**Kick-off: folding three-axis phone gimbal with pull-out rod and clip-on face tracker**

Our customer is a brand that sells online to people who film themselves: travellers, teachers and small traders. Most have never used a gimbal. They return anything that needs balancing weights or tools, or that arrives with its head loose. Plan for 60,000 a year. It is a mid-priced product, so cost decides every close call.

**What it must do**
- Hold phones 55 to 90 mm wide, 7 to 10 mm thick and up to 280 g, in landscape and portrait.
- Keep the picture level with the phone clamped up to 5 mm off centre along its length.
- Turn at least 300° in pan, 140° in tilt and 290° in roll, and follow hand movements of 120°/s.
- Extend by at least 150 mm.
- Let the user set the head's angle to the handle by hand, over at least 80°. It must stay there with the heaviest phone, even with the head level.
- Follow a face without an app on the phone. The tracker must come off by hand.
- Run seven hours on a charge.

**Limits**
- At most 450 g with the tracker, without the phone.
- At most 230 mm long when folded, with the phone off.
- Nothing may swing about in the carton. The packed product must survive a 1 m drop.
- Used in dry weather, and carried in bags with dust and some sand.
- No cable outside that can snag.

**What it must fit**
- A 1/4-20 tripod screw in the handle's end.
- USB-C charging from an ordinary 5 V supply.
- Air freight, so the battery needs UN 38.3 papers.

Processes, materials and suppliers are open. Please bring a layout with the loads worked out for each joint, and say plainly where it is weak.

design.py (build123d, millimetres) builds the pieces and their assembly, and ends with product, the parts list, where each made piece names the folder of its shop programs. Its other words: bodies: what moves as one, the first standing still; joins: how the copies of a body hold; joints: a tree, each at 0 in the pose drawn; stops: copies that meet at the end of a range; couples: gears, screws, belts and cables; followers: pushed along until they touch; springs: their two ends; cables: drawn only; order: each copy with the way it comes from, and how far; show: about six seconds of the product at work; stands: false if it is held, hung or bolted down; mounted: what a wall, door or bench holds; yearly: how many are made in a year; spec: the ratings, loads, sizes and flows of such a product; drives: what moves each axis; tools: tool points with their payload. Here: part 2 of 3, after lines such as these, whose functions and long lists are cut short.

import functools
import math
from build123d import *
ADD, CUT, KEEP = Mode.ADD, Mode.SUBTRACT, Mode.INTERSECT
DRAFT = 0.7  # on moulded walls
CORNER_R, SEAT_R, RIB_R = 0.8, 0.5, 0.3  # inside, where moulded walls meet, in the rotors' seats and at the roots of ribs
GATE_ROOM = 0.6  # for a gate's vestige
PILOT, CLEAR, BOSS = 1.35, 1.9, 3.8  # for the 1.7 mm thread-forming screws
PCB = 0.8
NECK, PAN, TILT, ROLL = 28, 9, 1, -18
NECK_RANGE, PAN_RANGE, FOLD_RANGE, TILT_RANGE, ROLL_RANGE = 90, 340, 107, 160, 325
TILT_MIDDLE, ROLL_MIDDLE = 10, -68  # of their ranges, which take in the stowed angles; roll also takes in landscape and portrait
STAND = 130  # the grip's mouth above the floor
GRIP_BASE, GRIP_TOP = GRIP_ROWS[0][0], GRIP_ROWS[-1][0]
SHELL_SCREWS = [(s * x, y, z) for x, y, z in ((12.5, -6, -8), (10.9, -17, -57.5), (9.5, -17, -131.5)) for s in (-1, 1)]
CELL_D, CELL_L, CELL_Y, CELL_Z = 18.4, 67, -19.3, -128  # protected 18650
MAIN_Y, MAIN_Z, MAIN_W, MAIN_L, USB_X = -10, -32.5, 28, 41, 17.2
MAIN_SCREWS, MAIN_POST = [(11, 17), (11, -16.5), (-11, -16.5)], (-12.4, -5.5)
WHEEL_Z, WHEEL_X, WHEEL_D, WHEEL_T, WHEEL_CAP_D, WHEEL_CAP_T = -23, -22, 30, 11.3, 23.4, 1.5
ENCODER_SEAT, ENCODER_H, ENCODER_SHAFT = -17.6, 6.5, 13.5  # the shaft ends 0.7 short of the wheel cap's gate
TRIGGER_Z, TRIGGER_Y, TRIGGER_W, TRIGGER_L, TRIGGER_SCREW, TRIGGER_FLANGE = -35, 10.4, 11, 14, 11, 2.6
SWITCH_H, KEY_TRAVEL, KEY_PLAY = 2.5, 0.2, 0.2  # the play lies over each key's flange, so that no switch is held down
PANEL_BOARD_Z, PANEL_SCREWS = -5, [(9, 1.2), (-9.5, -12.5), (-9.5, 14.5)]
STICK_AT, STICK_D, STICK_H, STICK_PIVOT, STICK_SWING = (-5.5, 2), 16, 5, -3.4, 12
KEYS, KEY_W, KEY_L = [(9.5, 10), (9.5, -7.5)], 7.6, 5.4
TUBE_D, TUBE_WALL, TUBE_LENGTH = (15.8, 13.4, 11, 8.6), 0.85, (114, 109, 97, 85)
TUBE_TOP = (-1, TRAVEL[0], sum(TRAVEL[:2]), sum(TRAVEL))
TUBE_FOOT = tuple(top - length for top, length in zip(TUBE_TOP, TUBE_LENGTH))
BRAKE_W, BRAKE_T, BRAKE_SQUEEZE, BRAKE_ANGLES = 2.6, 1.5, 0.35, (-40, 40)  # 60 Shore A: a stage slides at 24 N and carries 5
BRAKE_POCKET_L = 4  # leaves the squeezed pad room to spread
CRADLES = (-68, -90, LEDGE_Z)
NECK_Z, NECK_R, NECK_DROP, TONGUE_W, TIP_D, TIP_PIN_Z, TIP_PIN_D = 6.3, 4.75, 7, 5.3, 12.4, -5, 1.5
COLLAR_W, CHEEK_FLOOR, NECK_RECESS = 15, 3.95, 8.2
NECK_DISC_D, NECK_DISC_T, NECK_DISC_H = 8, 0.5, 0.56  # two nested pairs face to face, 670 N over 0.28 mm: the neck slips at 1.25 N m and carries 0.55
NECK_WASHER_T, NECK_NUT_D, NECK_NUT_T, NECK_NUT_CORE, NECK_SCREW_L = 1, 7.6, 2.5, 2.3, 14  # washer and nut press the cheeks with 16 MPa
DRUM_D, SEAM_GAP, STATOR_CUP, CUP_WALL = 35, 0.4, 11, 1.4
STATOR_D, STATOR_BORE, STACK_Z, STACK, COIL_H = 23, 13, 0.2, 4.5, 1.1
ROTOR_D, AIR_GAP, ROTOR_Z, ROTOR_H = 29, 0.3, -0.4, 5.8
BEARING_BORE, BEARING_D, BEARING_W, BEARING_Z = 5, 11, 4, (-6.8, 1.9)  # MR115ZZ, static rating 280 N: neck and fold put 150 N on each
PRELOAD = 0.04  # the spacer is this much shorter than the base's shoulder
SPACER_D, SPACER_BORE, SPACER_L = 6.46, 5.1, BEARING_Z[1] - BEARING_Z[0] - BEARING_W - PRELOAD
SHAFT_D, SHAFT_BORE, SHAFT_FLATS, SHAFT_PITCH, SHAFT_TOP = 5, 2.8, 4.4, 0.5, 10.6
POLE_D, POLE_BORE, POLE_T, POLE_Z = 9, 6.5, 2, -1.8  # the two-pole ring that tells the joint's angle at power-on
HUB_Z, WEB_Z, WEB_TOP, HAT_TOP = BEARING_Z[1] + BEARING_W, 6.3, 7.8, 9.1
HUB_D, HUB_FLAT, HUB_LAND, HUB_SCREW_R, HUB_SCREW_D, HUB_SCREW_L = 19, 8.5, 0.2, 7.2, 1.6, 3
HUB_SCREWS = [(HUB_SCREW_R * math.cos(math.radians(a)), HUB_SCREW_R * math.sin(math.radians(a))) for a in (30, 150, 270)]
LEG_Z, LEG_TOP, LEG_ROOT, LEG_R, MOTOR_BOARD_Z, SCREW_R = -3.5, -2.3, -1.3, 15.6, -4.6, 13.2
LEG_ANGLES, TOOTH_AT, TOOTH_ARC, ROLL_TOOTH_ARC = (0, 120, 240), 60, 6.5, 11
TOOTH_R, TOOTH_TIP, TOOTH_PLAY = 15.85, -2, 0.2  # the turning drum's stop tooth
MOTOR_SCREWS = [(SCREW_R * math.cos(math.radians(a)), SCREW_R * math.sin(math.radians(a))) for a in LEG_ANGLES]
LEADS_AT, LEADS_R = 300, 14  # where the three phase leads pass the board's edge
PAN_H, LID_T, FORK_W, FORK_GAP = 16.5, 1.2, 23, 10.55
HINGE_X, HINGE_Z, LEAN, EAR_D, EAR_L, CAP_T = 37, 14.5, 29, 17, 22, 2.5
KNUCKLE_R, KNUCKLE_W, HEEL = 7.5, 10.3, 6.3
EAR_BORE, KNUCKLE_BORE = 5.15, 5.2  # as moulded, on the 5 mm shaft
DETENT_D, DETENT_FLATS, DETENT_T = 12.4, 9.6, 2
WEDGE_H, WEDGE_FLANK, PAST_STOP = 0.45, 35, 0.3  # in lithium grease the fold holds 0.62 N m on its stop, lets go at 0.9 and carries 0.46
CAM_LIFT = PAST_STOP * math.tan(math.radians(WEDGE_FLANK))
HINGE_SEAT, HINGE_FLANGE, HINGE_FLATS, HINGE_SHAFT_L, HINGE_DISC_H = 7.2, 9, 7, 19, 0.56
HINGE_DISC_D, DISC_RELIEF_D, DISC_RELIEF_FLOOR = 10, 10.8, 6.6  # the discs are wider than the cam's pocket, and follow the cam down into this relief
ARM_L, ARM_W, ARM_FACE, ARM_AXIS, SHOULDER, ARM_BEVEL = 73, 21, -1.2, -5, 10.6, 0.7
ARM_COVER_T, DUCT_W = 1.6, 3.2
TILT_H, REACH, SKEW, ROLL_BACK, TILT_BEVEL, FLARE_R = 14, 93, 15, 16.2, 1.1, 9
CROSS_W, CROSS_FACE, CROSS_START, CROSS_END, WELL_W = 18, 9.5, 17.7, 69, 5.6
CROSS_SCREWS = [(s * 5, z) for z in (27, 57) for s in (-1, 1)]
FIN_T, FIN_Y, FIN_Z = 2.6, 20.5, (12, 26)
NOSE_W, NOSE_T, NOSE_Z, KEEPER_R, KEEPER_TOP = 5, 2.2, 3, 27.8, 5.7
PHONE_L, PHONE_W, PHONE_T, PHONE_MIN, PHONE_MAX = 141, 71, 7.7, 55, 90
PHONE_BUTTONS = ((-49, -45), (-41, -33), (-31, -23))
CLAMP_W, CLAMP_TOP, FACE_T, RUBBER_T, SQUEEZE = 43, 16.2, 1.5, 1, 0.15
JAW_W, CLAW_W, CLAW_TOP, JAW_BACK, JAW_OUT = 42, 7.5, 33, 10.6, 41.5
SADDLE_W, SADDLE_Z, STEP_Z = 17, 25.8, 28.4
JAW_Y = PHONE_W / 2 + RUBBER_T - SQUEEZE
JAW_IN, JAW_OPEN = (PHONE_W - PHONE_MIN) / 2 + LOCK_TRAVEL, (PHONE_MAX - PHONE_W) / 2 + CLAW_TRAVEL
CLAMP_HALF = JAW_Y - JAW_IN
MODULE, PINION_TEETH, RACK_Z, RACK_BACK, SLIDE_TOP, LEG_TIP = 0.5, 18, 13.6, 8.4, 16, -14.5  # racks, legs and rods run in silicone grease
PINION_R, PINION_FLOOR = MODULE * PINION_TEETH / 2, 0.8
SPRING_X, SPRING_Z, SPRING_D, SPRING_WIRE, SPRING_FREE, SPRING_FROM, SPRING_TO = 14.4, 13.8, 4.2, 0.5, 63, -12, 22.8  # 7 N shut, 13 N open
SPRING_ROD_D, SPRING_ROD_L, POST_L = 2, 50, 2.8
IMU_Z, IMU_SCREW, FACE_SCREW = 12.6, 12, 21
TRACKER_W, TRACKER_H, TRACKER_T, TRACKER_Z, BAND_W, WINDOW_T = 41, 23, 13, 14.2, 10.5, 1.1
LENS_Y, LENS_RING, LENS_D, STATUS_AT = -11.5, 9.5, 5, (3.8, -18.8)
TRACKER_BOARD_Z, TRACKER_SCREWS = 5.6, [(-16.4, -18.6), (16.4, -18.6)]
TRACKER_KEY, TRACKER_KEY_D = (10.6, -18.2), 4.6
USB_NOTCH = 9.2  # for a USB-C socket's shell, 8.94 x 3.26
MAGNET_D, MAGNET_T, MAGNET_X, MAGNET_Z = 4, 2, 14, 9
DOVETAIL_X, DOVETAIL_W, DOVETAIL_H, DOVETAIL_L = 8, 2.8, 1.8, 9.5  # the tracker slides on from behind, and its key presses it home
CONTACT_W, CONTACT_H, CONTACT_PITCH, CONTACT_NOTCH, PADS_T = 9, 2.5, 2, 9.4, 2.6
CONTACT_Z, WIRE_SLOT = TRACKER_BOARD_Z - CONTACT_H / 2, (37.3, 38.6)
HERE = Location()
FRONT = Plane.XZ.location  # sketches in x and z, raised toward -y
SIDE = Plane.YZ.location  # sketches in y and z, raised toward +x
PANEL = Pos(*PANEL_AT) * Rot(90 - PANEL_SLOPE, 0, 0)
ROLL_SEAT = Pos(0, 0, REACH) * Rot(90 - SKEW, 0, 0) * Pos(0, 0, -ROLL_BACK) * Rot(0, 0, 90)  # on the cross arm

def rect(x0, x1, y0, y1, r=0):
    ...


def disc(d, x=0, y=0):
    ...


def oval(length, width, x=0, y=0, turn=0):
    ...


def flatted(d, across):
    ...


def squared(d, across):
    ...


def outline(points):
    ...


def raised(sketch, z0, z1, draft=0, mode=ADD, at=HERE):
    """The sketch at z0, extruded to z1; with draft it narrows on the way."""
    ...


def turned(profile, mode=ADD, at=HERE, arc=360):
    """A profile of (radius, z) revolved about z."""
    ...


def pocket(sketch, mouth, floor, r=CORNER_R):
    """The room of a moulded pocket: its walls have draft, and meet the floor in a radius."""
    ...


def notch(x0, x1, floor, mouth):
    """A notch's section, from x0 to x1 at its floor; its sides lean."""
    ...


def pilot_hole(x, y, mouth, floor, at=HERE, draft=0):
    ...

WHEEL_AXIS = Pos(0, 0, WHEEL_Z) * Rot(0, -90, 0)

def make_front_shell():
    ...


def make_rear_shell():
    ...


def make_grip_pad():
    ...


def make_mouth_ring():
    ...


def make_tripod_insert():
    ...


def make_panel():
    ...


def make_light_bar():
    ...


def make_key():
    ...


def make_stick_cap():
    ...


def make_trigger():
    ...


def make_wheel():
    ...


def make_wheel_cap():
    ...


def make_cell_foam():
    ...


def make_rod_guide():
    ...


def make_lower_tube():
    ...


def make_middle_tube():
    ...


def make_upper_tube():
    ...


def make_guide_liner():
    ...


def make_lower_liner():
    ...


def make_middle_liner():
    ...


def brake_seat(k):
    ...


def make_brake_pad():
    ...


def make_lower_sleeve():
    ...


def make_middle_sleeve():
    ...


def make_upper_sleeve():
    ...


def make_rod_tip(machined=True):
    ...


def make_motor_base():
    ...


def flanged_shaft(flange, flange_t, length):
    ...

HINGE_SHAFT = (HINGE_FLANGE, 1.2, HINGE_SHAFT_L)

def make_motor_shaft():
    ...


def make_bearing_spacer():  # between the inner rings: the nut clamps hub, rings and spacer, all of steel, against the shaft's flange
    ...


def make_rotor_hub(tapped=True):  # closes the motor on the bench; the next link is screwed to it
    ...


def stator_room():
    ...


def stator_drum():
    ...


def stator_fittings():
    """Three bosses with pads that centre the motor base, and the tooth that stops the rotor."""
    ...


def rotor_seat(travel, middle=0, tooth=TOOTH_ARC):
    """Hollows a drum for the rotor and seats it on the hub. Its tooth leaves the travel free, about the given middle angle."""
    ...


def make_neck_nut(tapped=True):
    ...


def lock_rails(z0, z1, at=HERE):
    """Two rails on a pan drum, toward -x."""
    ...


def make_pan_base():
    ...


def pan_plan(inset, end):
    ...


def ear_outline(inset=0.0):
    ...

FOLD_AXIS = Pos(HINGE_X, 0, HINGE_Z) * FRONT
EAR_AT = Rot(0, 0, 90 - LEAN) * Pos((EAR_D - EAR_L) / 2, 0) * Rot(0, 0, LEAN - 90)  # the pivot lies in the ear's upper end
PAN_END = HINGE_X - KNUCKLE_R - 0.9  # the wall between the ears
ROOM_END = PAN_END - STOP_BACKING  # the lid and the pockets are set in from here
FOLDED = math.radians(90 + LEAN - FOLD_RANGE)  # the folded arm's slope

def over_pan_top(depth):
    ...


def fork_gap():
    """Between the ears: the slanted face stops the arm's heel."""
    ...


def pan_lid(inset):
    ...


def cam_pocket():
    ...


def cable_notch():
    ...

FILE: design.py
def make_pan_housing():
    ears = FOLD_AXIS * EAR_AT
    with BuildPart() as housing:
        raised(pan_plan(0, HINGE_X - 4), PAN_H, SEAM_GAP / 2, DRAFT)
        raised(over_pan_top(0), -20, 20, mode=CUT, at=FRONT)
        raised(outline([(DRUM_D / 2 + 1, -1), (DRUM_D / 2 + 1, SEAM_GAP / 2), (HINGE_X, 2.2), (HINGE_X, -1)]), -15, 15, mode=CUT, at=FRONT)
        raised(ear_outline(), -FORK_W / 2 - 0.02, FORK_W / 2 + 0.02, at=ears)
        lock_rails(PAN_H, SEAM_GAP / 2)
        raised(rect(18.5, 22.5, -10.5, -7), 1.5, -4, DRAFT)  # lug under the fork
        add(fork_gap(), mode=CUT)
        add(pan_lid(1.2), mode=CUT)
        add(pocket(pan_plan(1.9, ROOM_END - 1.9), PAN_H, WEB_TOP, 1), mode=CUT)
        rotor_seat(PAN_RANGE)
        add(pocket(rect(17, ROOM_END - 2.1, -9, 9, 1.5), WEB_TOP + 1, 2.9, 1), mode=CUT)  # takes the wires' slack
        raised(cable_notch(), ROOM_END - 3, PAN_END + 0.5, mode=CUT, at=SIDE)
        for s in (-1, 1):
            add(ears * pocket(ear_outline(1.6), s * (FORK_W / 2 + 0.1), s * (HINGE_SEAT + 1.2)), mode=CUT)
        raised(flatted(HINGE_FLANGE + 0.2, HINGE_FLATS + 0.15), HINGE_SEAT, HINGE_SEAT + 2, mode=CUT, at=FOLD_AXIS)
        raised(disc(EAR_BORE), 0, HINGE_SEAT, mode=CUT, at=FOLD_AXIS)
        raised(cam_pocket(), 0, -HINGE_SEAT - 0.3, mode=CUT, at=FOLD_AXIS)
        raised(disc(DETENT_D + 0.6), -HINGE_SEAT - 0.3, -HINGE_SEAT - 2.2, mode=CUT, at=FOLD_AXIS)
        raised(disc(DISC_RELIEF_D), -DISC_RELIEF_FLOOR, -HINGE_SEAT - 1, mode=CUT, at=FOLD_AXIS)
    return housing.part


def make_pan_lid():
    with BuildPart() as lid:
        add(pan_lid(1.3))
        raised(over_pan_top(0), -20, 20, mode=CUT, at=FRONT)
    return lid.part


def make_hinge_cap():
    with BuildPart() as cap:
        raised(ear_outline(), 0, CAP_T)
        chamfer(cap.edges().group_by(Axis.Z)[-1], 0.8)
        raised(ear_outline(1.68), 0, -1.6)
        raised(ear_outline(2.7), -1.6, CAP_T - 1.3, mode=CUT)
    return cap.part


def make_hinge_shaft():
    with BuildPart() as shaft:
        flanged_shaft(*HINGE_SHAFT)
        for s in (-1, 1):
            raised(rect(-6, 6, s * HINGE_FLATS / 2, s * 6), -2, 0, mode=CUT)
    return shaft.part


def detent_wedges(angle, aside, mode):
    crest = 1 - WEDGE_H / math.tan(math.radians(WEDGE_FLANK))
    for turn in (0, 180):
        raised(outline([(-1, 0), (1, 0), (crest, WEDGE_H), (-crest, WEDGE_H)]), 1, 6, mode=mode, at=Rot(0, 0, angle + turn) * Pos(0, aside) * SIDE)


def make_detent_plate():  # in the arm's knuckle; its notches lie past the two stops, so that the cam presses the arm onto them
    with BuildPart() as plate:
        raised(squared(DETENT_D, DETENT_FLATS), 0, DETENT_T)
        detent_wedges(0, PAST_STOP, CUT)
        detent_wedges(-FOLD_RANGE, -PAST_STOP, CUT)
        raised(disc(SHAFT_D + 0.1), -1, 3, mode=CUT)
    return plate.part


def make_detent_cam():  # slides in the rear ear, with two wedges
    with BuildPart() as cam:
        detent_wedges(0, 0, ADD)
        raised(disc(6.2), 0, 1, mode=CUT)
        raised(disc(DETENT_FLATS - 0.2), 0, 1, mode=KEEP)
        raised(squared(DETENT_D, DETENT_FLATS), 0, -DETENT_T)
        raised(disc(SHAFT_D + 0.1), -3, 1, mode=CUT)
    return cam.part


def arm_plan(inset):
    with BuildSketch() as plan:
        Circle(DRUM_D / 2 - inset)
        with Locations((-ARM_L / 2, 0)):
            Rectangle(ARM_L, ARM_W - 2 * inset)
        fillet([v for v in plan.vertices() if -ARM_L + 1 < v.X < -5], 40 + inset)
    return plan.sketch


def arm_channel(inset, margin):
    with BuildSketch() as channel:
        add(arm_plan(inset))
        Circle(DRUM_D / 2 + margin, mode=CUT)
        add(rect(-ARM_L + SHOULDER + inset + 0.2, -DRUM_D / 2 + 2, -20, 20), mode=KEEP)
        add(rect(-ARM_L + KNUCKLE_R + margin + 0.3, -ARM_L + SHOULDER + 3, inset - KNUCKLE_W / 2, KNUCKLE_W / 2 - inset))
        add(rect(-ARM_L, -DRUM_D / 2 + 2, inset - 12.5, 12.5 - inset), mode=KEEP)
    return channel.sketch


def arm_room(side):
    """On either side of the wires' duct."""
    with BuildSketch() as room:
        add(arm_channel(2.2, 0.7) & rect(SHOULDER + 2.4 - ARM_L, 0, side * (DUCT_W / 2 + 1.1), side * ARM_W))
        offset(amount=-1.1)
        offset(amount=1.1)  # rounds the corners
    return room.sketch


KNUCKLE_AXIS = Pos(-ARM_L, 0, ARM_AXIS) * FRONT


def knuckle_groove():
    with BuildPart() as groove:
        raised(rect(-ARM_L - KNUCKLE_R - 1, -ARM_L + KNUCKLE_R + 2, -1.25, 1.25), 3, ARM_AXIS, DRAFT)
        raised(disc(8), -2, 2, mode=CUT, at=KNUCKLE_AXIS)
    return groove.part


def make_upright_arm():
    edge, ledge, floor = ARM_FACE - ARM_BEVEL, ARM_FACE - ARM_COVER_T, CUP_WALL + 0.4 - STATOR_CUP
    with BuildPart() as arm:
        raised(arm_plan(0), edge, -STATOR_CUP, DRAFT)
        fillet([e for e in arm.edges().group_by(Axis.Z)[0] if e.center().X > 1 - ARM_L], 2)
        raised(arm_plan(0), edge, ARM_FACE, 45)
        for s in (-1, 1):
            raised(outline([(-ARM_L - 1, s * KNUCKLE_W / 2), (SHOULDER - ARM_L - 0.1, s * KNUCKLE_W / 2), (SHOULDER - ARM_L + 0.05, s * 12), (-ARM_L - 1, s * 12)]), -12, 0, mode=CUT)
        with BuildSketch(Plane.XZ):
            with Locations((-ARM_L, ARM_AXIS)):
                Circle(KNUCKLE_R)
                Polygon((0, 0), (0, HEEL), (0.12 - KNUCKLE_R, HEEL), (0.02 - KNUCKLE_R, 0), align=None)
        extrude(amount=KNUCKLE_W / 2, both=True)
        raised(disc(DRUM_D - 0.1), edge, -SEAM_GAP / 2)
        raised(rect(-2.3, 0.7, -DRUM_D / 2 - 2.4, -DRUM_D / 2 + 1), edge, -3)  # lug beside the tilt drum
        raised(rect(-2.3, 0.7, -DRUM_D / 2 - 2.4, -DRUM_D / 2 + 1), edge, ARM_FACE)
        raised(rect(-2.3, 0.7, -DRUM_D / 2 - 2.4, -DRUM_D / 2 - 0.4), ARM_FACE, 8.5, 1.5)
        add(stator_room(), mode=CUT)
        add(stator_fittings())
        for x, y in MOTOR_SCREWS:
            pilot_hole(x, y, MOTOR_BOARD_Z, -9.1)
        raised(arm_channel(1.5, 0), ARM_FACE, ledge, mode=CUT)
        for s in (-1, 1):
            add(pocket(arm_room(s), ledge, floor), mode=CUT)
        add(pocket(rect(KNUCKLE_R + 1.5 - ARM_L, 2.5 - DRUM_D / 2, -DUCT_W / 2, DUCT_W / 2), 0, floor), mode=CUT)
        add(knuckle_groove(), mode=CUT)
        raised(disc(KNUCKLE_BORE), -6, 6, mode=CUT, at=KNUCKLE_AXIS)
        raised(squared(DETENT_D + 0.2, DETENT_FLATS + 0.15), DETENT_T - KNUCKLE_W / 2, -6, mode=CUT, at=KNUCKLE_AXIS * Rot(0, 0, LEAN - 90))
    return arm.part


def make_arm_cover():
    """Welded ultrasonically into the bare arm, which it closes to a box. Its edge is a shear joint, drawn as welded."""
    with BuildPart() as cover:
        raised(arm_channel(1.5, 0), 0, -ARM_COVER_T)
        raised(rect(-ARM_L + 11.2, -ARM_L + 13.2, -3, 3), -2, 1, mode=CUT)  # window through which a hook guides the wires
    return cover.part


def cross_side(inset):
    """The cross arm from the side, in y and z."""
    return outline([(CROSS_FACE - inset, 9), (16 - inset, 9), (21.7 - inset, 69), (21.7 - inset, 78), (CROSS_FACE - inset, 78)])


def cross_bar():
    with BuildPart() as bar:
        raised(rect(-CROSS_W / 2, CROSS_W / 2, 0, 90), -CROSS_FACE, -22, DRAFT, at=FRONT)
        raised(cross_side(0), -12, 12, mode=KEEP, at=SIDE)
        fillet([e for e in bar.edges() if e.length > 55 and e.center().Y > 15], 2.4)
        raised(disc(DRUM_D + 1.6, 0, (ROLL_SEAT * Pos(0, 0, 1)).position.Z - 0.2), 0, -11.4, mode=CUT, at=FRONT)  # clears the clamp's drum
        raised(disc(DRUM_D - 1), -STATOR_CUP + 0.7, 10, mode=CUT, at=ROLL_SEAT)
        raised(disc(DRUM_D + 1), -SEAM_GAP / 2, 10, mode=CUT, at=ROLL_SEAT)
    return bar.part


def cross_flare():
    """Blends the bar's sides into the tilt drum."""
    foot = TILT_H - TILT_BEVEL - 0.1
    with BuildPart() as flare:
        raised(rect(-DRUM_D / 2, DRUM_D / 2, CROSS_FACE, DRUM_D / 2) & disc(DRUM_D), foot, foot + FLARE_R)
        for s in (-1, 1):
            raised(disc(2 * FLARE_R + 0.5, s * (CROSS_W / 2 + FLARE_R - 0.1), foot + FLARE_R + 0.5), -DRUM_D / 2 - 1, 1 - CROSS_FACE, DRAFT, CUT, FRONT)
        raised(rect(0.5 - CROSS_W / 2, CROSS_W / 2 - 0.5, 0, 20), foot, foot + FLARE_R, mode=CUT)
    return flare.part


def lock_fin():
    """Its edge stands along the pan axis when the arm is folded; its point finds the rails' gap."""
    low, high = FIN_Z
    reach = FIN_Y + (high - low) * math.tan(FOLDED)
    with BuildPart() as fin:
        raised(outline([(s * x, z) for s in (-1, 1) for x, z in ((FIN_T / 2 + 0.08, low - 4), (FIN_T / 2 + 0.08, high - 2), (0.8, high + 4))[::s]]), -15.5, -reach - 1, DRAFT, at=FRONT)
        raised(outline([(15, low - 4), (FIN_Y, low), (reach, high), (15, high + 4)]), -5, 5, mode=KEEP, at=SIDE)
    return fin.part


def roll_room():
    """The roll drum's room, as a core that is drawn along y leaves it."""
    section = lambda y: Pos(0, y) * ROLL_SEAT * Pos(0, 0, -SEAM_GAP / 2) * disc(DRUM_D - 2 * CUP_WALL + 0.3 - 2 * y * math.tan(math.radians(DRAFT)))
    with BuildPart() as room:
        loft([section(-2), section(14)])
        add(ROLL_SEAT * stator_room(), mode=KEEP)
    return room.part


def tooth_way():
    """A step in the roll drum's leaning wall, which lets the clamp's stop tooth pass."""
    section = lambda y: Pos(0, y) * ROLL_SEAT * Pos(0, 0, TOOTH_TIP - SEAM_GAP) * disc(2 * (TOOTH_R + TOOTH_PLAY - y * math.tan(math.radians(DRAFT))))
    with BuildPart() as step:
        loft([section(-3), section(0)])
    return step.part


def roll_fittings():
    """The roll motor's three bosses and its stop tooth stand along the mould's pull."""
    tops = [Rot(0, 0, a) * Pos(0, 0, MOTOR_BOARD_Z) * oval(6.8, BOSS + 0.4, SCREW_R + 0.9) for a in LEG_ANGLES]
    tops.append(Rot(0, 0, TOOTH_AT) * Pos(0, 0, -0.7) * rect(15, 17.5, -1.15, 1.15))
    with BuildPart() as fittings:
        for top in tops:
            extrude(ROLL_SEAT * top, 12, dir=(0, 1, 0))
        raised(disc(DRUM_D - 1.8), 0.7 - STATOR_CUP, 0, mode=KEEP, at=ROLL_SEAT)
    return fittings.part


def cross_channel():
    with BuildPart() as channel:
        raised(rect(1.5 - CROSS_W / 2, CROSS_W / 2 - 1.5, CROSS_START, CROSS_END), -CROSS_FACE, -22, DRAFT, at=FRONT)
        raised(cross_side(1.8), -12, 12, mode=KEEP, at=SIDE)
        fillet(channel.faces().sort_by(Axis.Y)[-1].edges(), CORNER_R)
        for x, z in CROSS_SCREWS:
            raised(oval(BOSS + 4, BOSS, x + math.copysign(2, x), z), -22, -CROSS_FACE - LID_T, DRAFT, CUT, FRONT)
    return channel.part


def cross_well(grow=0.0):
    """Leads from under the tilt lid into the channel."""
    return rect(-WELL_W / 2 - grow, WELL_W / 2 + grow, 7, 13.8 + grow)


def drum_pocket(side, grow=0.0):
    """Cores the tilt drum where the bar grows out of it."""
    return disc(ROTOR_D - 0.4 + 2 * grow) & rect(side * (WELL_W / 2 + 1.3 - grow), side * 20, CROSS_FACE + 0.8 - grow, 20)


def tilt_lid_plan(inset):
    with BuildSketch() as plan:
        Circle(DRUM_D / 2 - inset - 0.7)
        add(rect(-20, 20, CROSS_FACE + 1.2 - inset, 20), mode=CUT)
        add(rect(-2.8 - inset, 2.8 + inset, -20, inset - 15), mode=CUT)
    return plan.sketch


def make_cross_arm(drilled=True):  # behind the phone
    with BuildPart() as arm:
        raised(disc(DRUM_D), SEAM_GAP / 2, TILT_H)
        chamfer(arm.edges().group_by(Axis.Z)[-1], TILT_BEVEL)
        add(cross_bar())
        add(cross_flare())
        add(lock_fin())
        raised(rect(-1.8, 1.8, -DRUM_D / 2 - 0.6, -14), TILT_H - 2.5, TILT_H + 3.5)  # lug on the rim
        add(ROLL_SEAT * stator_drum())
        add(roll_room(), mode=CUT)
        add(tooth_way(), mode=CUT)
        add(roll_fittings())
        raised(tilt_lid_plan(1.3), TILT_H - LID_T, TILT_H, mode=CUT)
        add(pocket(tilt_lid_plan(2.1), TILT_H - LID_T, WEB_TOP), mode=CUT)
        rotor_seat(TILT_RANGE, TILT_MIDDLE)
        add(cross_channel(), mode=CUT)
        for s in (-1, 1):
            raised(drum_pocket(s), WEB_Z - 1.2, TILT_H - 1.4, DRAFT, CUT)
        raised(cross_well(), CROSS_START + 0.3, HAT_TOP, DRAFT, CUT)  # cable
        raised(rect(-5, 5, CROSS_END - 2, CROSS_END + 7), -CROSS_FACE, -18.4, DRAFT, CUT, FRONT)
        for x, z in CROSS_SCREWS:
            pilot_hole(x, z, -CROSS_FACE - LID_T, -CROSS_FACE - LID_T - 5.3, FRONT)
        if drilled:
            for x, y in MOTOR_SCREWS:
                raised(disc(PILOT, x, y), MOTOR_BOARD_Z + 0.1, -8.9, mode=CUT, at=ROLL_SEAT)
    return arm.part


def roll_keeper():
    """Two ramps lift the upper jaw's nose, and it drops into the notch between them."""
    crest = (ROLL_SEAT * Pos(-KEEPER_R, 0, KEEPER_TOP)).position
    y, height, notch = crest.Z, CROSS_FACE - crest.Y, NOSE_W / 2 + 0.15
    right = [(notch, y + 1.6), (notch, y), (notch + 0.8, y), (7.2, y + 2.8), (7.2, y + 3.6)]
    with BuildPart() as keeper:
        raised(outline(right + [(-x, along) for x, along in right[::-1]]), 0, height + 1, DRAFT)
        raised(outline([(y - 1, 0), (y + 5, 0), *[(y + d, height - d * math.tan(math.radians(SKEW))) for d in (5, -1)]]), -8, 8, mode=KEEP, at=SIDE)
    return keeper.part


def make_cross_cover():
    with BuildPart() as cover:
        raised(rect(1.62 - CROSS_W / 2, CROSS_W / 2 - 1.62, CROSS_START + 0.1, CROSS_END - 0.1, 0.5), 0, -LID_T)
        raised(rect(0.2 - WELL_W / 2, WELL_W / 2 - 0.2, TILT_H + 0.1, CROSS_START + 1), 0, -LID_T)
        add(roll_keeper())
        for x, z in CROSS_SCREWS:
            raised(disc(CLEAR, x, z), -2, 1, mode=CUT)
    return cover.part


def make_tilt_lid():
    with BuildPart() as lid:
        raised(tilt_lid_plan(1.4), 0, LID_T)
    return lid.part


# Clamp
def jaw_ways():
    """In the clamp body's end wall, for a jaw's spring leg and its rack."""
    return [notch(-SPRING_X - 4.35, -SPRING_X + 4.35, JAW_BACK - 0.1, CLAMP_TOP), notch(PINION_R - 0.8, RACK_BACK + 0.25, RACK_Z - 0.1, CLAMP_TOP)]


def make_clamp_body():
    w, l = CLAMP_W / 2, CLAMP_HALF
    with BuildPart() as body:
        raised(rect(-w, w, -l, l, 2.5), CLAMP_TOP, WEB_Z, DRAFT)
        chamfer(body.edges().group_by(Axis.Z)[0], 0.6)
        raised(disc(DRUM_D), WEB_Z, SEAM_GAP / 2, DRAFT)
        fillet(body.faces().filter_by(Plane.XY).sort_by(Axis.Z)[1].inner_wires()[0].edges(), CORNER_R)
        add(pocket(rect(1.4 - w, w - 1.4, 1.5 - l, l - 1.5, 1.1), CLAMP_TOP, WEB_TOP), mode=CUT)
        for turn in (Rot(0, 0, 0), Rot(0, 0, 180)):
            for section in jaw_ways():
                raised(section, 2 - l, -l - 1, mode=CUT, at=turn * FRONT)
            for x in (-3.2, 3.2):
                raised(rect(x - SPRING_X - 0.7, x - SPRING_X + 0.7, 1 - l, l - 1), WEB_TOP, JAW_BACK - 0.1, DRAFT, at=turn)  # rails
            raised(rect(0.5 - w, -SPRING_X - 4.35, LEG_TIP + 3 + JAW_OPEN - 0.06, LEG_TIP + 6 + JAW_OPEN), WEB_TOP, SLIDE_TOP, 0.5, at=turn)  # stops the jaw
            raised(disc(BOSS + 0.1, 0, IMU_SCREW), WEB_TOP, IMU_Z, DRAFT, at=turn)
            pilot_hole(0, IMU_SCREW, IMU_Z, IMU_Z - 4.3, turn)
            raised(disc(CLEAR, 0, FACE_SCREW), WEB_Z, WEB_TOP, mode=CUT, at=turn)
        raised(rect(SPRING_X - 4.2, SPRING_X - 2.2, -17.5, -13.5), CLAMP_TOP, WEB_TOP, mode=CUT)  # the tracker's wires pass this rail
        rotor_seat(ROLL_RANGE, 180 - ROLL_MIDDLE, ROLL_TOOTH_ARC)
    return body.part


def rod_hole():
    return disc(SPRING_ROD_D + 0.08, -SPRING_X, SPRING_Z)


def make_clamp_face():  # pinion, springs and jaws are built up on it, and go into the body as one
    with BuildPart() as face:
        raised(rect(-CLAMP_W / 2, CLAMP_W / 2, 0.05 - CLAMP_HALF, CLAMP_HALF - 0.05, 2.5), CLAMP_TOP, CLAMP_TOP + FACE_T)
        chamfer(face.edges().group_by(Axis.Z)[-1], 0.5)
        tip = RACK_Z + PINION_FLOOR + 0.1
        turned([(0, tip), (1.15, tip), (1.45, tip + 0.3), (1.45, CLAMP_TOP), (0, CLAMP_TOP)])  # the pinion's post
        for turn in (Rot(0, 0, 0), Rot(0, 0, 180)):
            raised(disc(BOSS + 0.3, 0, FACE_SCREW), CLAMP_TOP, WEB_TOP, DRAFT, at=turn)
            pilot_hole(0, FACE_SCREW, WEB_TOP, CLAMP_TOP - 1, turn)
            raised(rect(-3, 3, CLAMP_HALF - 2.6, CLAMP_HALF - 1.6), CLAMP_TOP, CLAMP_TOP - 1.2, at=turn)  # locating lip
            raised(rect(RACK_BACK + 0.15, SPRING_X - 4.45, 1.8 - CLAMP_HALF, CLAMP_HALF - 1.8), CLAMP_TOP, RACK_Z, DRAFT, at=turn)  # guides a rack and the other jaw's leg
            raised(rect(-SPRING_X - 2.1, -SPRING_X + 2.1, SPRING_TO - 0.03, SPRING_TO + POST_L), CLAMP_TOP, SPRING_Z - 2, 0.6, at=turn)  # spring post
            raised(rod_hole(), 1 - SPRING_TO, -CLAMP_HALF, mode=CUT, at=turn * FRONT)
    return face.part


def jaw_front():
    """Two claws, a step beside each, and the saddle between them."""
    w = JAW_W / 2
    right = [(SADDLE_W / 2, SADDLE_Z + 1.1), (SADDLE_W / 2 + 0.4, STEP_Z), (w - CLAW_W - 1.6, STEP_Z), (w - CLAW_W, CLAW_TOP + 0.1), (w - 0.4, CLAW_TOP + 0.1), (w, SLIDE_TOP), (w - 2, JAW_BACK - 0.1)]
    with BuildSketch() as front:
        with BuildLine():
            Polyline(*right, *[(-x, z) for x, z in right[::-1]])
            ThreePointArc(right[0], (0, SADDLE_Z), (-right[0][0], right[0][1]))
        make_face()
    return front.sketch


def jaw_bar(tracker_seat):
    w = JAW_W / 2
    back = [(JAW_OUT, 27), (JAW_OUT, JAW_BACK + 3), (JAW_OUT - 2, JAW_BACK)] if tracker_seat else [(JAW_OUT - 2.6, 21), (JAW_OUT - 2.8, JAW_BACK)]
    with BuildPart() as bar:
        raised(outline([(JAW_Y, JAW_BACK), (JAW_Y + 0.05, SLIDE_TOP), (JAW_Y, 27.5), (JAW_Y - 2.8, CLAW_TOP - 1.2), (JAW_Y - 2.8, CLAW_TOP), (JAW_OUT - 0.1, CLAW_TOP), *back]), -w, w, at=SIDE)
        raised(jaw_front(), 0, -50, mode=KEEP, at=FRONT)
        if not tracker_seat:
            with BuildSketch():
                with BuildLine():
                    ThreePointArc((-w - 2, JAW_OUT), (0, JAW_OUT - 2.2), (w + 2, JAW_OUT))
                    Line((-w - 2, JAW_OUT), (w + 2, JAW_OUT))
                make_face()
            extrude(amount=40, dir=(0, 0, 1), mode=CUT)
        for s in (-1, 1):  # facets narrow the claws outward
            raised(outline([(s * x, y) for x, y in ((w - 0.2, JAW_Y - 3.5), (w - 2.2, JAW_OUT + 3), (w + 6, JAW_OUT + 3), (w + 6, JAW_Y - 3.5))]), CLAW_TOP, SADDLE_Z, 15, CUT)
        fillet(bar.edges().group_by(Axis.Z)[-1], 0.4)
    return bar.part


def rod_notch():
    """Drops over the spring's rod."""
    return oval(7, SPRING_ROD_D + 0.4, -SPRING_X, SPRING_Z + 3.5 - SPRING_ROD_D / 2 - 0.2, 90)


def dovetail(play=0.0):
    """Rises toward +y from its root at y = 0."""
    root, crest = DOVETAIL_W / 2 + 1.15 * play, DOVETAIL_W / 2 + DOVETAIL_H * math.tan(math.radians(25)) + 1.6 * play
    return outline([(-root, -0.5), (root, -0.5), (root, 0), (crest, DOVETAIL_H + play), (-crest, DOVETAIL_H + play), (-root, 0)])


def seat_pockets():
    """In the lower jaw's outer face, each with its depth: magnets, the contact pads with their leads' window, and coring."""
    z = TRACKER_Z + CONTACT_Z
    return [*[(disc(MAGNET_D + 0.06, s * MAGNET_X, TRACKER_Z + MAGNET_Z), MAGNET_T) for s in (-1, 1)],
            (rect(-CONTACT_W / 2 - 0.05, CONTACT_W / 2 + 0.05, z - CONTACT_H / 2 - 0.05, z + CONTACT_H / 2 + 0.05), PADS_T),
            (rect(0.8 - CONTACT_W / 2, CONTACT_W / 2 - 0.8, z - 0.7, z + 0.7), JAW_OUT - WIRE_SLOT[1] + 0.15),
            *[(oval(7, 2.6, s * (MAGNET_X + 1), 17.4), 2) for s in (-1, 1)], (oval(8, 2.6, 0, 22.8), 2.8)]

def jaw(tracker_seat):
    pitch, flank = math.pi * MODULE, math.tan(math.radians(20))
    half = pitch / 4 - 0.04
    teeth = [(PINION_R + dx, (k + 0.5) * pitch + s * (half + dx * flank)) for k in range(-9, 8) for s, dx in ((-1, 1.25 * MODULE), (-1, -MODULE), (1, -MODULE), (1, 1.25 * MODULE))]
    with BuildPart() as part:
        add(jaw_bar(tracker_seat))
        raised(outline([(RACK_BACK, LEG_TIP), (teeth[0][0], LEG_TIP), *teeth, (teeth[-1][0], JAW_Y + 1), (RACK_BACK, JAW_Y + 1)]), SLIDE_TOP, RACK_Z)  # rack
        raised(rect(-SPRING_X - 4.25, -SPRING_X + 4.25, LEG_TIP, JAW_Y + 1), SLIDE_TOP, JAW_BACK, DRAFT)  # spring leg
        raised(rect(-SPRING_X - 5.4, -SPRING_X - 3, LEG_TIP, LEG_TIP + 3), SLIDE_TOP, SLIDE_TOP - 2.5)
        raised(rect(-SPRING_X - 2.35, -SPRING_X + 2.35, SPRING_FROM - 0.04, JAW_Y - 0.5), JAW_BACK, SLIDE_TOP, 0.5, CUT)
        raised(rod_notch(), -LEG_TIP + 1, -SPRING_FROM - 1, mode=CUT, at=FRONT)
        if tracker_seat:
            for s in (-1, 1):
                raised(Pos(s * DOVETAIL_X, JAW_OUT) * Rot(0, 0, 180) * dovetail(0.16), JAW_BACK, TRACKER_Z + DOVETAIL_L, DRAFT, CUT)
            for plan, depth in seat_pockets():
                raised(plan, -JAW_OUT, depth - JAW_OUT, mode=CUT, at=FRONT)
            raised(rect(-SPRING_X - 2, CONTACT_W / 2 - 0.5, *WIRE_SLOT), JAW_BACK, TRACKER_Z + CONTACT_Z + 0.8, 0.6, CUT)  # the wires lie in it, potted
            raised(rect(-SPRING_X - 2.2, -SPRING_X - 0.6, JAW_Y - 1, WIRE_SLOT[0] + 0.5), JAW_BACK, JAW_BACK + 1.8, mode=CUT)
        else:
            raised(rect(-NOSE_W / 2, NOSE_W / 2, JAW_Y + 0.1, JAW_Y + 0.1 + NOSE_T), JAW_BACK, NOSE_Z, 0.6)  # nose of the roll lock
    return part.part


def make_upper_jaw():
    return jaw(False)


def make_lower_jaw():
    return jaw(True)


def make_pinion():
    base, root, tip = PINION_R * math.cos(math.radians(20)), PINION_R - 1.25 * MODULE, PINION_R + MODULE
    involute = lambda r: math.tan(math.acos(base / r)) - math.acos(base / r)
    half = lambda r: (math.pi * MODULE / 4 - 0.03) / PINION_R + involute(PINION_R) - involute(r)
    polar = lambda r, a: (r * math.cos(a), r * math.sin(a))
    radii, step = (base, PINION_R + 0.1, tip), 2 * math.pi / PINION_TEETH
    with BuildPart() as pinion:
        with BuildSketch():
            with BuildLine():
                for k in range(PINION_TEETH):
                    a = k * step
                    for s in (-1, 1):
                        ThreePointArc(*[polar(r, a + s * half(r)) for r in radii])
                    Line(polar(tip, a - half(tip)), polar(tip, a + half(tip)))
                    Polyline(polar(base, a + half(base)), polar(root, a + half(base)), polar(root, a + step - half(base)), polar(base, a + step - half(base)))
            make_face()
        extrude(amount=SLIDE_TOP - RACK_Z, dir=(0, 0, 1))
        raised(disc(3.1), PINION_FLOOR, SLIDE_TOP - RACK_Z, mode=CUT)  # blind, so that it goes onto its post one way only, with the gate toward the board
    return pinion.part


def make_jaw_spring():
    with BuildPart() as spring:
        raised(disc(SPRING_D), 0, SPRING_TO - SPRING_FROM)
        raised(disc(SPRING_D - 2 * SPRING_WIRE), 0, SPRING_TO - SPRING_FROM, mode=CUT)
    return spring.part


JAW_PAD, BACK_PAD = (34, 6.5), (32, 46)


def make_jaw_pad():
    with BuildPart() as pad:
        raised(rect(-JAW_PAD[0] / 2, JAW_PAD[0] / 2, -JAW_PAD[1] / 2, JAW_PAD[1] / 2, 1), 0, RUBBER_T)
    return pad.part


def make_back_pad():
    with BuildPart() as pad:
        raised(rect(-BACK_PAD[0] / 2, BACK_PAD[0] / 2, -BACK_PAD[1] / 2, BACK_PAD[1] / 2, 4), 0, RUBBER_T)
    return pad.part


# Tracker
def tracker_plan(inset):
    with BuildSketch() as plan:
        add(rect(inset - TRACKER_W / 2, TRACKER_W / 2 - inset, inset - TRACKER_H, -inset))
        fillet(plan.vertices().group_by(Axis.Y)[0], 3.5 - inset)
    return plan.sketch


def tracker_notch(width):
    return notch(-width / 2, width / 2, TRACKER_BOARD_Z + 0.1, 0)


def make_tracker_case():
    deck, board_top = TRACKER_T - WINDOW_T, TRACKER_BOARD_Z + PCB
    with BuildPart() as case:
        raised(tracker_plan(0), 0, deck, 0.5)
        raised(rect(-BAND_W / 2, BAND_W / 2, 0.15 - TRACKER_H, -0.15), deck, TRACKER_T)
        turned([(0, deck), (LENS_RING / 2, deck), (LENS_RING / 2, TRACKER_T + 0.4), (LENS_RING / 2 - 0.4, TRACKER_T + 0.8), (0, TRACKER_T + 0.8)], at=Pos(0, LENS_Y))
        raised(tracker_plan(1.3), 0, deck - 1.2, 0.5, CUT)
        raised(tracker_plan(0.9), 0, LID_T, mode=CUT)
        for s in (-1, 1):
            raised(rect(s * 6, s * 18, -16.5, -5, 1), deck - 2, deck, mode=CUT)  # behind the windows
            raised(rect(s * MAGNET_X - 3.2, s * MAGNET_X + 3.2, -3, -0.8), deck - 1, board_top, DRAFT)
            raised(disc(MAGNET_D + 0.06, s * MAGNET_X, MAGNET_Z), -1, MAGNET_T + 0.05, mode=CUT, at=FRONT)
            raised(Pos(s * DOVETAIL_X, 0) * dovetail(), 0, DOVETAIL_L, DRAFT)
        for x, y in TRACKER_SCREWS:
            raised(disc(BOSS, x, y), deck - 1, board_top, DRAFT)
            pilot_hole(x, y, board_top, deck - 1.2)
        turned([(0, 9), (LENS_D / 2 + 0.1, 9), (LENS_D / 2 + 0.1, TRACKER_T + 0.3), (LENS_D / 2 + 0.6, TRACKER_T + 0.8), (0, TRACKER_T + 0.8)], CUT, Pos(0, LENS_Y))
        raised(disc(1.2, *STATUS_AT), 10, TRACKER_T, mode=CUT)  # window of the status light
        raised(tracker_notch(USB_NOTCH), TRACKER_H - 2, TRACKER_H + 1, mode=CUT, at=FRONT)
        raised(tracker_notch(CONTACT_NOTCH), -1, 2, mode=CUT, at=FRONT)
    return case.part


def make_tracker_lid():
    with BuildPart() as lid:
        raised(tracker_plan(1), 0, LID_T)
        raised(rect(-USB_NOTCH / 2 - 0.1, USB_NOTCH / 2 + 0.1, -TRACKER_H, 1.3 - TRACKER_H), 0, 2.1)  # closes the notch behind the socket
        raised(rect(-CONTACT_W / 2 - 0.15, CONTACT_W / 2 + 0.15, -GATE_ROOM - LID_T, -GATE_ROOM), 0, TRACKER_BOARD_Z - CONTACT_H - 0.2)  # backs the contacts, and carries the gate
        raised(disc(TRACKER_KEY_D + 0.4, *TRACKER_KEY), 0, LID_T, mode=CUT)
    return lid.part


def make_tracker_key():
    r, flange, tip = TRACKER_KEY_D / 2, LID_T + KEY_PLAY, TRACKER_BOARD_Z - SWITCH_H
    with BuildPart() as key:
        turned([(0, -0.4), (r - 0.3, -0.4), (r, -0.1), (r, flange), (r + 0.8, flange), (r + 0.8, flange + 1), (1.2, flange + 1), (1.1, tip), (0, tip)])
    return key.part


def light_window(side):
    with BuildPart() as window:
        raised(tracker_plan(0.4), 0, WINDOW_T)
        raised(rect(side * (BAND_W / 2 + 0.1), side * TRACKER_W, -30, 1), 0, WINDOW_T, mode=KEEP)
        raised(rect(side * 6.1, side * 17.9, -16.4, -5.1, 1), 0, -0.5)  # locates it in the case
    return window.part


def make_left_window():
    return light_window(-1)


def make_right_window():
    return light_window(1)


# Boards, bare
def board(sketch, holes=()):
    with BuildPart() as plate:
        raised(sketch, 0, PCB)
        for x, y in holes:
            raised(disc(CLEAR, x, y), 0, PCB, mode=CUT)
    return plate.part


def main_board_plan():
    with BuildSketch() as plan:
        RectangleRounded(MAIN_W, MAIN_L, 2)
        add(rect(0, USB_X, -7, 7, 1))
        fillet([v for v in plan.vertices() if abs(v.X - MAIN_W / 2) < 0.01 and abs(v.Y) < 8], 1)
    return plan.sketch


def motor_board_plan():
    with BuildSketch() as plan:
        Circle(14.7)
        with Locations(*MOTOR_SCREWS):
            Circle(2.35)
        fillet([v for v in plan.vertices() if abs(math.hypot(v.X, v.Y) - 14.7) < 0.01], 1)
        add(Rot(0, 0, LEADS_AT) * rect(LEADS_R - 0.5, 17, -1.6, 1.6, 0.6), mode=CUT)
        Circle(6.8, mode=CUT)
    return plan.sketch


def make_main_board():
    return board(main_board_plan(), MAIN_SCREWS)


def make_panel_board():
    return board(rect(-13, 13, -20, 17.5, 2.5), PANEL_SCREWS)


def make_wheel_board():
    return board(rect(-8, 13, -9, 9, 1))


def make_trigger_board():
    return board(rect(-4.5, 4.5, -14.5, 14.5, 1), [(0, s * TRIGGER_SCREW) for s in (-1, 1)])


def make_motor_board():
    return board(motor_board_plan(), MOTOR_SCREWS)


def make_sensor_board():
    return board(rect(-9, 9, -15, 15, 2), [(0, -IMU_SCREW), (0, 0), (0, IMU_SCREW)])  # the middle hole clears the pinion's gate


def make_tracker_board():
    return board(tracker_plan(1.6), TRACKER_SCREWS)


# Bought parts
def make_stator():
    with BuildPart() as stator:
        raised(disc(STATOR_D), STACK_Z, STACK_Z + STACK)
        turned([(7.7, STACK_Z), (7.7, STACK_Z - COIL_H + 0.5), (8.2, STACK_Z - COIL_H), (10.2, STACK_Z - COIL_H), (10.7, STACK_Z - COIL_H + 0.5),
                (10.7, STACK_Z + STACK + COIL_H - 0.6), (10.2, STACK_Z + STACK + COIL_H - 0.1), (8.2, STACK_Z + STACK + COIL_H - 0.1), (7.7, STACK_Z + STACK + COIL_H - 0.6)])
        with PolarLocations(10, 12):
            Box(4.8, 0.9, 20, mode=CUT)  # between the twelve coils
        raised(disc(STATOR_BORE), -2, 8, mode=CUT)
    return stator.part


def make_rotor():
    with BuildPart() as rotor:
        raised(disc(ROTOR_D), ROTOR_Z, ROTOR_Z + ROTOR_H)
        chamfer(rotor.edges().group_by(Axis.Z)[-1], SEAT_R)  # leads it into its seat
        raised(disc(STATOR_D + 2 * AIR_GAP), -2, 8, mode=CUT)
        with PolarLocations(STATOR_D / 2 + AIR_GAP, 14):
            Box(3, 0.5, 20, mode=CUT)  # between the fourteen magnets
    return rotor.part


def make_bearing_inner():
    with BuildPart() as ring:
        turned([(BEARING_BORE / 2, 0.15), (BEARING_BORE / 2 + 0.15, 0), (3.4, 0), (3.4, BEARING_W), (BEARING_BORE / 2 + 0.15, BEARING_W), (BEARING_BORE / 2, BEARING_W - 0.15)])
    return ring.part


def make_bearing_outer():
    r = BEARING_D / 2
    with BuildPart() as ring:
        turned([(3.43, 0.2), (4.75, 0.2), (4.75, 0), (r - 0.15, 0), (r, 0.15), (r, BEARING_W - 0.15), (r - 0.15, BEARING_W), (4.75, BEARING_W), (4.75, BEARING_W - 0.2), (3.43, BEARING_W - 0.2)])
    return ring.part


def make_nut(d, across, height):
    with BuildPart() as nut:
        with BuildSketch():
            RegularPolygon(across / 2, 6, major_radius=False)
        extrude(amount=height)
        turned([(d / 2, 0), (across / 2, 0), (across * 0.58, height / 6), (across * 0.58, height * 5 / 6), (across / 2, height), (d / 2, height)], KEEP)
    return nut.part


def make_tapping_screw(length):
    with BuildPart() as screw:
        turned([(0, -length), (0.15, -length), (0.85, 1.36 - length), (0.85, 0), (1.6, 0), (1.6, 0.8), (1.1, 1.4), (0, 1.4)])
        for turn in (0, 90):
            raised(rect(-0.9, 0.9, -0.2, 0.2), 0.6, 1.4, mode=CUT, at=Rot(0, 0, turn))
    return screw.part


def make_hub_screw():
    with BuildPart() as screw:
        turned([(0, -HUB_SCREW_L), (0.6, -HUB_SCREW_L), (HUB_SCREW_D / 2, 0.2 - HUB_SCREW_L), (HUB_SCREW_D / 2, 0), (1.6, 0), (1.6, 0.6), (1, 1.3), (0, 1.3)])
        for turn in (0, 90):
            raised(rect(-0.8, 0.8, -0.2, 0.2), 0.5, 1.3, mode=CUT, at=Rot(0, 0, turn))
    return screw.part


def make_ring(outer, inner, height):
    with BuildPart() as ring:
        raised(disc(outer), 0, height)
        raised(disc(inner), 0, height, mode=CUT)
    return ring.part


def make_neck_screw():
    with BuildPart() as screw:
        turned([(0, -NECK_SCREW_L), (1.15, -NECK_SCREW_L), (1.5, 0.35 - NECK_SCREW_L), (1.5, 0), (2.85, 0), (2.85, 0.25), (2.6, 0.65), (1.9, 1.3), (1.2, 1.65), (0, 1.65)])
        with BuildSketch(Plane.XY.offset(0.6)):
            RegularPolygon(1, 6, major_radius=False)
        extrude(amount=2, mode=CUT)
    return screw.part


def make_disc_spring(outer, inner, thick, height):
    with BuildPart() as spring:
        turned([(outer / 2, 0), (outer / 2, thick), (inner / 2, height), (inner / 2, height - thick)])
    return spring.part


def make_pin(d, length):
    with BuildPart() as pin:
        turned([(0, 0), (d / 2 - 0.15, 0), (d / 2, 0.15), (d / 2, length - 0.15), (d / 2 - 0.15, length), (0, length)])
    return pin.part


def make_spring_pin(d, length):
    r = d / 2 + 0.02  # sprung against its hole
    with BuildPart() as pin:
        turned([(r - 0.3, 0), (r - 0.15, 0), (r, 0.35), (r, length - 0.35), (r - 0.15, length), (r - 0.3, length)], arc=345)
    return pin.part


def make_cell():
    with BuildPart() as cell:
        raised(disc(CELL_D), 0, CELL_L)
        chamfer(cell.edges().filter_by(GeomType.CIRCLE), 0.5)
    return cell.part


def make_contact_pads():
    with BuildPart() as block:
        raised(rect(-CONTACT_W / 2, CONTACT_W / 2, 0, PADS_T), -CONTACT_H / 2, CONTACT_H / 2)
    return block.part


def make_spring_contacts():
    """Its four rounded leaves, 0.8 mm further out when free, as the pads press them in."""
    with BuildPart() as block:
        raised(rect(-CONTACT_W / 2, CONTACT_W / 2, -5, -0.4), -CONTACT_H / 2, CONTACT_H / 2)
        for k in range(4):
            x = (k - 1.5) * CONTACT_PITCH
            raised(disc(2, -1, 0), x - 0.4, x + 0.4, at=SIDE)
    return block.part


def make_camera():
    with BuildPart() as camera:
        raised(rect(-4.25, 4.25, -4.25, 4.25), 0, 4.2)
        turned([(0, 4), (LENS_D / 2, 4), (LENS_D / 2, 6.7), (1.6, 6.7), (1.2, 6.3), (0, 6.5)])
    return camera.part


def make_switch_body():
    with BuildPart() as body:
        raised(rect(-2.1, 2.1, -1.6, 1.6), 0, 1.7)
        raised(disc(2.3), 1 - KEY_TRAVEL, 2, mode=CUT)
    return body.part


def make_switch_button():
    with BuildPart() as button:
        raised(disc(2.2), 1, SWITCH_H)
    return button.part


def make_stick_body():
    with BuildPart() as body:
        raised(rect(-6.5, 6.5, -6.5, 6.5, 1), PANEL_BOARD_Z - STICK_PIVOT, 1.4)
        Sphere(1.55, mode=CUT)
        turned([(0, 0), (2.4, 1.4), (0, 1.4)], CUT, Pos(0, 0, 0.01))
    return body.part


def make_stick_lever():
    with BuildPart() as lever:
        Sphere(1.5)
        turned([(0, 0), (0.8, 0), (0.8, 2.2), (1.5, 2.9), (1.5, STICK_H - 2.4 - STICK_PIVOT), (0, STICK_H - 2.4 - STICK_PIVOT)])
    return lever.part


def make_encoder_body():
    with BuildPart() as body:
        raised(rect(-6, 6, -6.6, 6.6, 0.8), -ENCODER_H, 0)
        raised(disc(7), 0, 5)
        raised(disc(5.1), -3, 5, mode=CUT)
    return body.part


def make_encoder_shaft():
    with BuildPart() as shaft:
        turned([(0, -2.9), (2.5, -2.9), (2.5, 5.5), (3, 5.5), (3, ENCODER_SHAFT - 0.4), (2.6, ENCODER_SHAFT), (0, ENCODER_SHAFT)])
        raised(rect(-3, 3, 1.5, 4), ENCODER_SHAFT - 7, ENCODER_SHAFT, mode=CUT)
    return shaft.part


def make_phone():
    with BuildPart() as phone:
        raised(rect(-PHONE_L / 2, PHONE_L / 2, -PHONE_W / 2, PHONE_W / 2, 10), 0, PHONE_T)
        fillet(phone.edges().group_by(Axis.Z)[0] + phone.edges().group_by(Axis.Z)[-1], 2)
        for x0, x1 in PHONE_BUTTONS:
            raised(oval(x1 - x0, 2.2, (x0 + x1) / 2, PHONE_T / 2), PHONE_W / 2 - 0.5, PHONE_W / 2 + 0.6, at=FRONT)
    return phone.part


# Where the links stand
GRIP = Pos(0, 0, STAND) * Rot(-NECK, 0, 0)
NECK_PIVOT = GRIP * Pos(0, 0, TUBE_TOP[3] + NECK_Z) * Rot(NECK, 0, 0)
PAN_FIXED = NECK_PIVOT * Pos(0, 0, NECK_DROP + STATOR_CUP)
PAN_TURNS = PAN_FIXED * Rot(0, 0, PAN)
FOLD = PAN_TURNS * FOLD_AXIS
TILT_FIXED = PAN_TURNS * Pos(HINGE_X, 0, HINGE_Z) * Rot(0, LEAN - 90, 0) * Pos(ARM_L, 0, -ARM_AXIS)
TILT_TURNS = TILT_FIXED * Rot(0, 0, -TILT)
ROLL_FIXED = TILT_TURNS * ROLL_SEAT
CLAMP = ROLL_FIXED * Rot(0, 0, 180 - ROLL)
FIXED, TURNS = (PAN_FIXED, TILT_FIXED, ROLL_FIXED), (PAN_TURNS, TILT_TURNS, CLAMP)
JAWS = (CLAMP, CLAMP * Rot(0, 0, 180))
TRACKER = CLAMP * Pos(0, -JAW_OUT, TRACKER_Z)
DECK = GRIP * PANEL
STICK = DECK * Pos(*STICK_AT, STICK_PIVOT)
MAIN = GRIP * Pos(0, MAIN_Y, MAIN_Z) * FRONT
ENCODER = GRIP * WHEEL_AXIS * Pos(0, 0, -ENCODER_SEAT)
WHEEL = GRIP * WHEEL_AXIS * Pos(0, 0, -WHEEL_X)
TRIGGER = GRIP * Pos(0, TRIGGER_Y, TRIGGER_Z) * Rot(-90, 0, 0)
SWITCHES = [DECK * Pos(x, y, PANEL_BOARD_Z) for x, y in KEYS] + [TRIGGER, TRACKER * Pos(*TRACKER_KEY, TRACKER_BOARD_Z) * Rot(180, 0, 0)]
NECK_AXIS = NECK_PIVOT * SIDE
FLIP = Rot(180, 0, 0)
NECK_STACK = CHEEK_FLOOR + NECK_WASHER_T + NECK_DISC_T + NECK_DISC_H  # where the two pairs of discs meet
HINGE_STACK = KNUCKLE_W / 2 + CAM_LIFT + DETENT_T

if __name__ == "__main__":
    short_screw, screw_6, screw_8 = (make_tapping_screw(n) for n in (4.5, 6, 8))
    thin_nut, magnet, key, cap = make_nut(5, 8, 2.5), make_pin(MAGNET_D, MAGNET_T), make_key(), make_hinge_cap()
    hinge_disc, neck_disc = make_disc_spring(HINGE_DISC_D, 5.2, 0.4, HINGE_DISC_H), make_disc_spring(NECK_DISC_D, 3.2, NECK_DISC_T, NECK_DISC_H)
    base, shaft, stator, rotor, motor_board = make_motor_base(), make_motor_shaft(), make_stator(), make_rotor(), make_motor_board()
    inner, outer, spring, pad = make_bearing_inner(), make_bearing_outer(), make_jaw_spring(), make_jaw_pad()
    hub, hub_screw, pole_ring, spring_rod = make_rotor_hub(), make_hub_screw(), make_ring(POLE_D, POLE_BORE, POLE_T), make_pin(SPRING_ROD_D, SPRING_ROD_L)
    switch, button, brake, spacer = make_switch_body(), make_switch_button(), make_brake_pad(), make_bearing_spacer()
    assembly = Compound(children=[
        GRIP * make_rear_shell(),  # Rear shell-1
        GRIP * make_front_shell(),  # Front shell-1
        GRIP * make_grip_pad(),  # Grip pad-1
        GRIP * make_mouth_ring(),  # Mouth ring-1
        GRIP * Pos(0, 0, GRIP_BASE) * make_tripod_insert(),  # Tripod insert-1
        *[GRIP * FRONT * Pos(x, z, -y - 1.5) * FLIP * screw_8 for x, y, z in SHELL_SCREWS],  # Shell screw
        GRIP * Pos(0, CELL_Y, CELL_Z) * make_cell(),  # Cell-1
        GRIP * FRONT * Pos(0, sum(CRADLES[:2]) / 2, TUBE_D[0] / 2) * make_cell_foam(),  # Cell foam-1
        MAIN * make_main_board(),  # Main board-1
        *[MAIN * Pos(x, y, PCB) * screw_6 for x, y in MAIN_SCREWS],  # Main board screw
        DECK * make_panel(),  # Panel-1
        DECK * make_light_bar(),  # Light bar-1
        DECK * Pos(0, 0, PANEL_BOARD_Z - PCB) * make_panel_board(),  # Panel board-1
        *[DECK * Pos(x, y, PANEL_BOARD_Z - PCB) * FLIP * short_screw for x, y in PANEL_SCREWS],  # Panel screw
        *[DECK * Pos(x, y) * key for x, y in KEYS],  # Key
        *[place * switch for place in SWITCHES],  # Switch
        *[place * button for place in SWITCHES],  # Switch button
        STICK * make_stick_body(),  # Joystick-1
        STICK * make_stick_lever(),  # Joystick lever-1
        DECK * Pos(*STICK_AT) * make_stick_cap(),  # Joystick cap-1
        TRIGGER * make_trigger(),  # Trigger-1
        TRIGGER * Pos(0, 0, -PCB) * make_trigger_board(),  # Trigger board-1
        *[TRIGGER * Pos(0, s * TRIGGER_SCREW, -PCB) * FLIP * short_screw for s in (-1, 1)],  # Trigger screw
        ENCODER * make_encoder_body(),  # Encoder-1
        ENCODER * make_encoder_shaft(),  # Encoder shaft-1
        ENCODER * Pos(0, 0, -ENCODER_H - PCB) * Rot(0, 0, 180) * make_wheel_board(),  # Wheel board-1
        WHEEL * make_wheel(),  # Wheel-1
        WHEEL * Pos(0, 0, WHEEL_T - WHEEL_CAP_T) * make_wheel_cap(),  # Wheel cap-1
        GRIP * Pos(0, 0, TUBE_FOOT[0]) * make_rod_guide(),  # Rod guide-1
        GRIP * Pos(0, 0, TUBE_FOOT[1]) * make_guide_liner(),  # Guide liner-1
        GRIP * Pos(0, 0, TUBE_FOOT[1]) * make_lower_tube(),  # Lower tube-1
        GRIP * Pos(0, 0, TUBE_FOOT[1]) * make_lower_sleeve(),  # Lower sleeve-1
        GRIP * Pos(0, 0, TUBE_FOOT[2]) * make_lower_liner(),  # Lower liner-1
        GRIP * Pos(0, 0, TUBE_FOOT[2]) * make_middle_tube(),  # Middle tube-1
        GRIP * Pos(0, 0, TUBE_FOOT[2]) * make_middle_sleeve(),  # Middle sleeve-1
        GRIP * Pos(0, 0, TUBE_FOOT[3]) * make_middle_liner(),  # Middle liner-1
        GRIP * Pos(0, 0, TUBE_FOOT[3]) * make_upper_tube(),  # Upper tube-1
        GRIP * Pos(0, 0, TUBE_FOOT[3]) * make_upper_sleeve(),  # Upper sleeve-1
        *[GRIP * Rot(0, 0, a) * Pos(0, brake_seat(k), TUBE_FOOT[k] - BRAKE_POCKET_L / 2) * Rot(-90, 0, 0) * brake for k in (1, 2, 3) for a in BRAKE_ANGLES],  # Brake pad
        GRIP * Pos(0, 0, TUBE_TOP[3]) * make_rod_tip(),  # Rod tip-1
        GRIP * Pos(-4, 0, TUBE_TOP[3] + TIP_PIN_Z) * SIDE * make_spring_pin(TIP_PIN_D, 8),  # Tip pin-1
        NECK_AXIS * Pos(0, 0, CHEEK_FLOOR) * make_ring(NECK_DISC_D, 3.2, NECK_WASHER_T),  # Neck washer-1
        *[NECK_AXIS * Pos(0, 0, NECK_STACK) * turn * Pos(0, 0, k * NECK_DISC_T) * neck_disc for turn, k in ((FLIP, 1), (FLIP, 0), (HERE, 0), (HERE, 1))],  # Neck spring
        NECK_AXIS * Pos(0, 0, NECK_STACK + NECK_DISC_T + NECK_DISC_H) * make_neck_screw(),  # Neck screw-1
        NECK_AXIS * Pos(0, 0, -CHEEK_FLOOR - NECK_NUT_T) * make_neck_nut(),  # Neck nut-1
        PAN_FIXED * make_pan_base(),  # Pan base-1
        *[place * Pos(0, 0, MOTOR_BOARD_Z) * motor_board for place in FIXED],  # Motor board
        *[place * base for place in FIXED],  # Motor base
        *[place * Pos(x, y, LEG_TOP) * screw_6 for place in FIXED for x, y in MOTOR_SCREWS],  # Motor screw
        *[place * stator for place in FIXED],  # Stator
        *[place * Pos(0, 0, z) * outer for place in FIXED for z in BEARING_Z],  # Bearing outer ring
        *[place * Pos(0, 0, z) * inner for place in TURNS for z in (BEARING_Z[0] + PRELOAD, BEARING_Z[1])],  # Bearing inner ring
        *[place * Pos(0, 0, BEARING_Z[1] - SPACER_L) * spacer for place in TURNS],  # Bearing spacer
        *[place * Pos(0, 0, POLE_Z) * pole_ring for place in TURNS],  # Angle magnet
        *[place * Pos(0, 0, BEARING_Z[0] + PRELOAD) * shaft for place in TURNS],  # Motor shaft
        *[place * rotor for place in TURNS],  # Rotor
        *[place * Pos(0, 0, WEB_TOP) * thin_nut for place in TURNS],  # Shaft nut
        *[place * hub for place in TURNS],  # Rotor hub
        *[place * Pos(x, y, HAT_TOP) * hub_screw for place in TURNS for x, y in HUB_SCREWS],  # Hub screw
        PAN_TURNS * make_pan_housing(),  # Pan housing-1
        PAN_TURNS * make_pan_lid(),  # Pan lid-1
        FOLD * Pos(0, 0, HINGE_SEAT) * FLIP * make_hinge_shaft(),  # Hinge shaft-1
        FOLD * Pos(0, 0, -KNUCKLE_W / 2) * make_detent_plate(),  # Detent plate-1
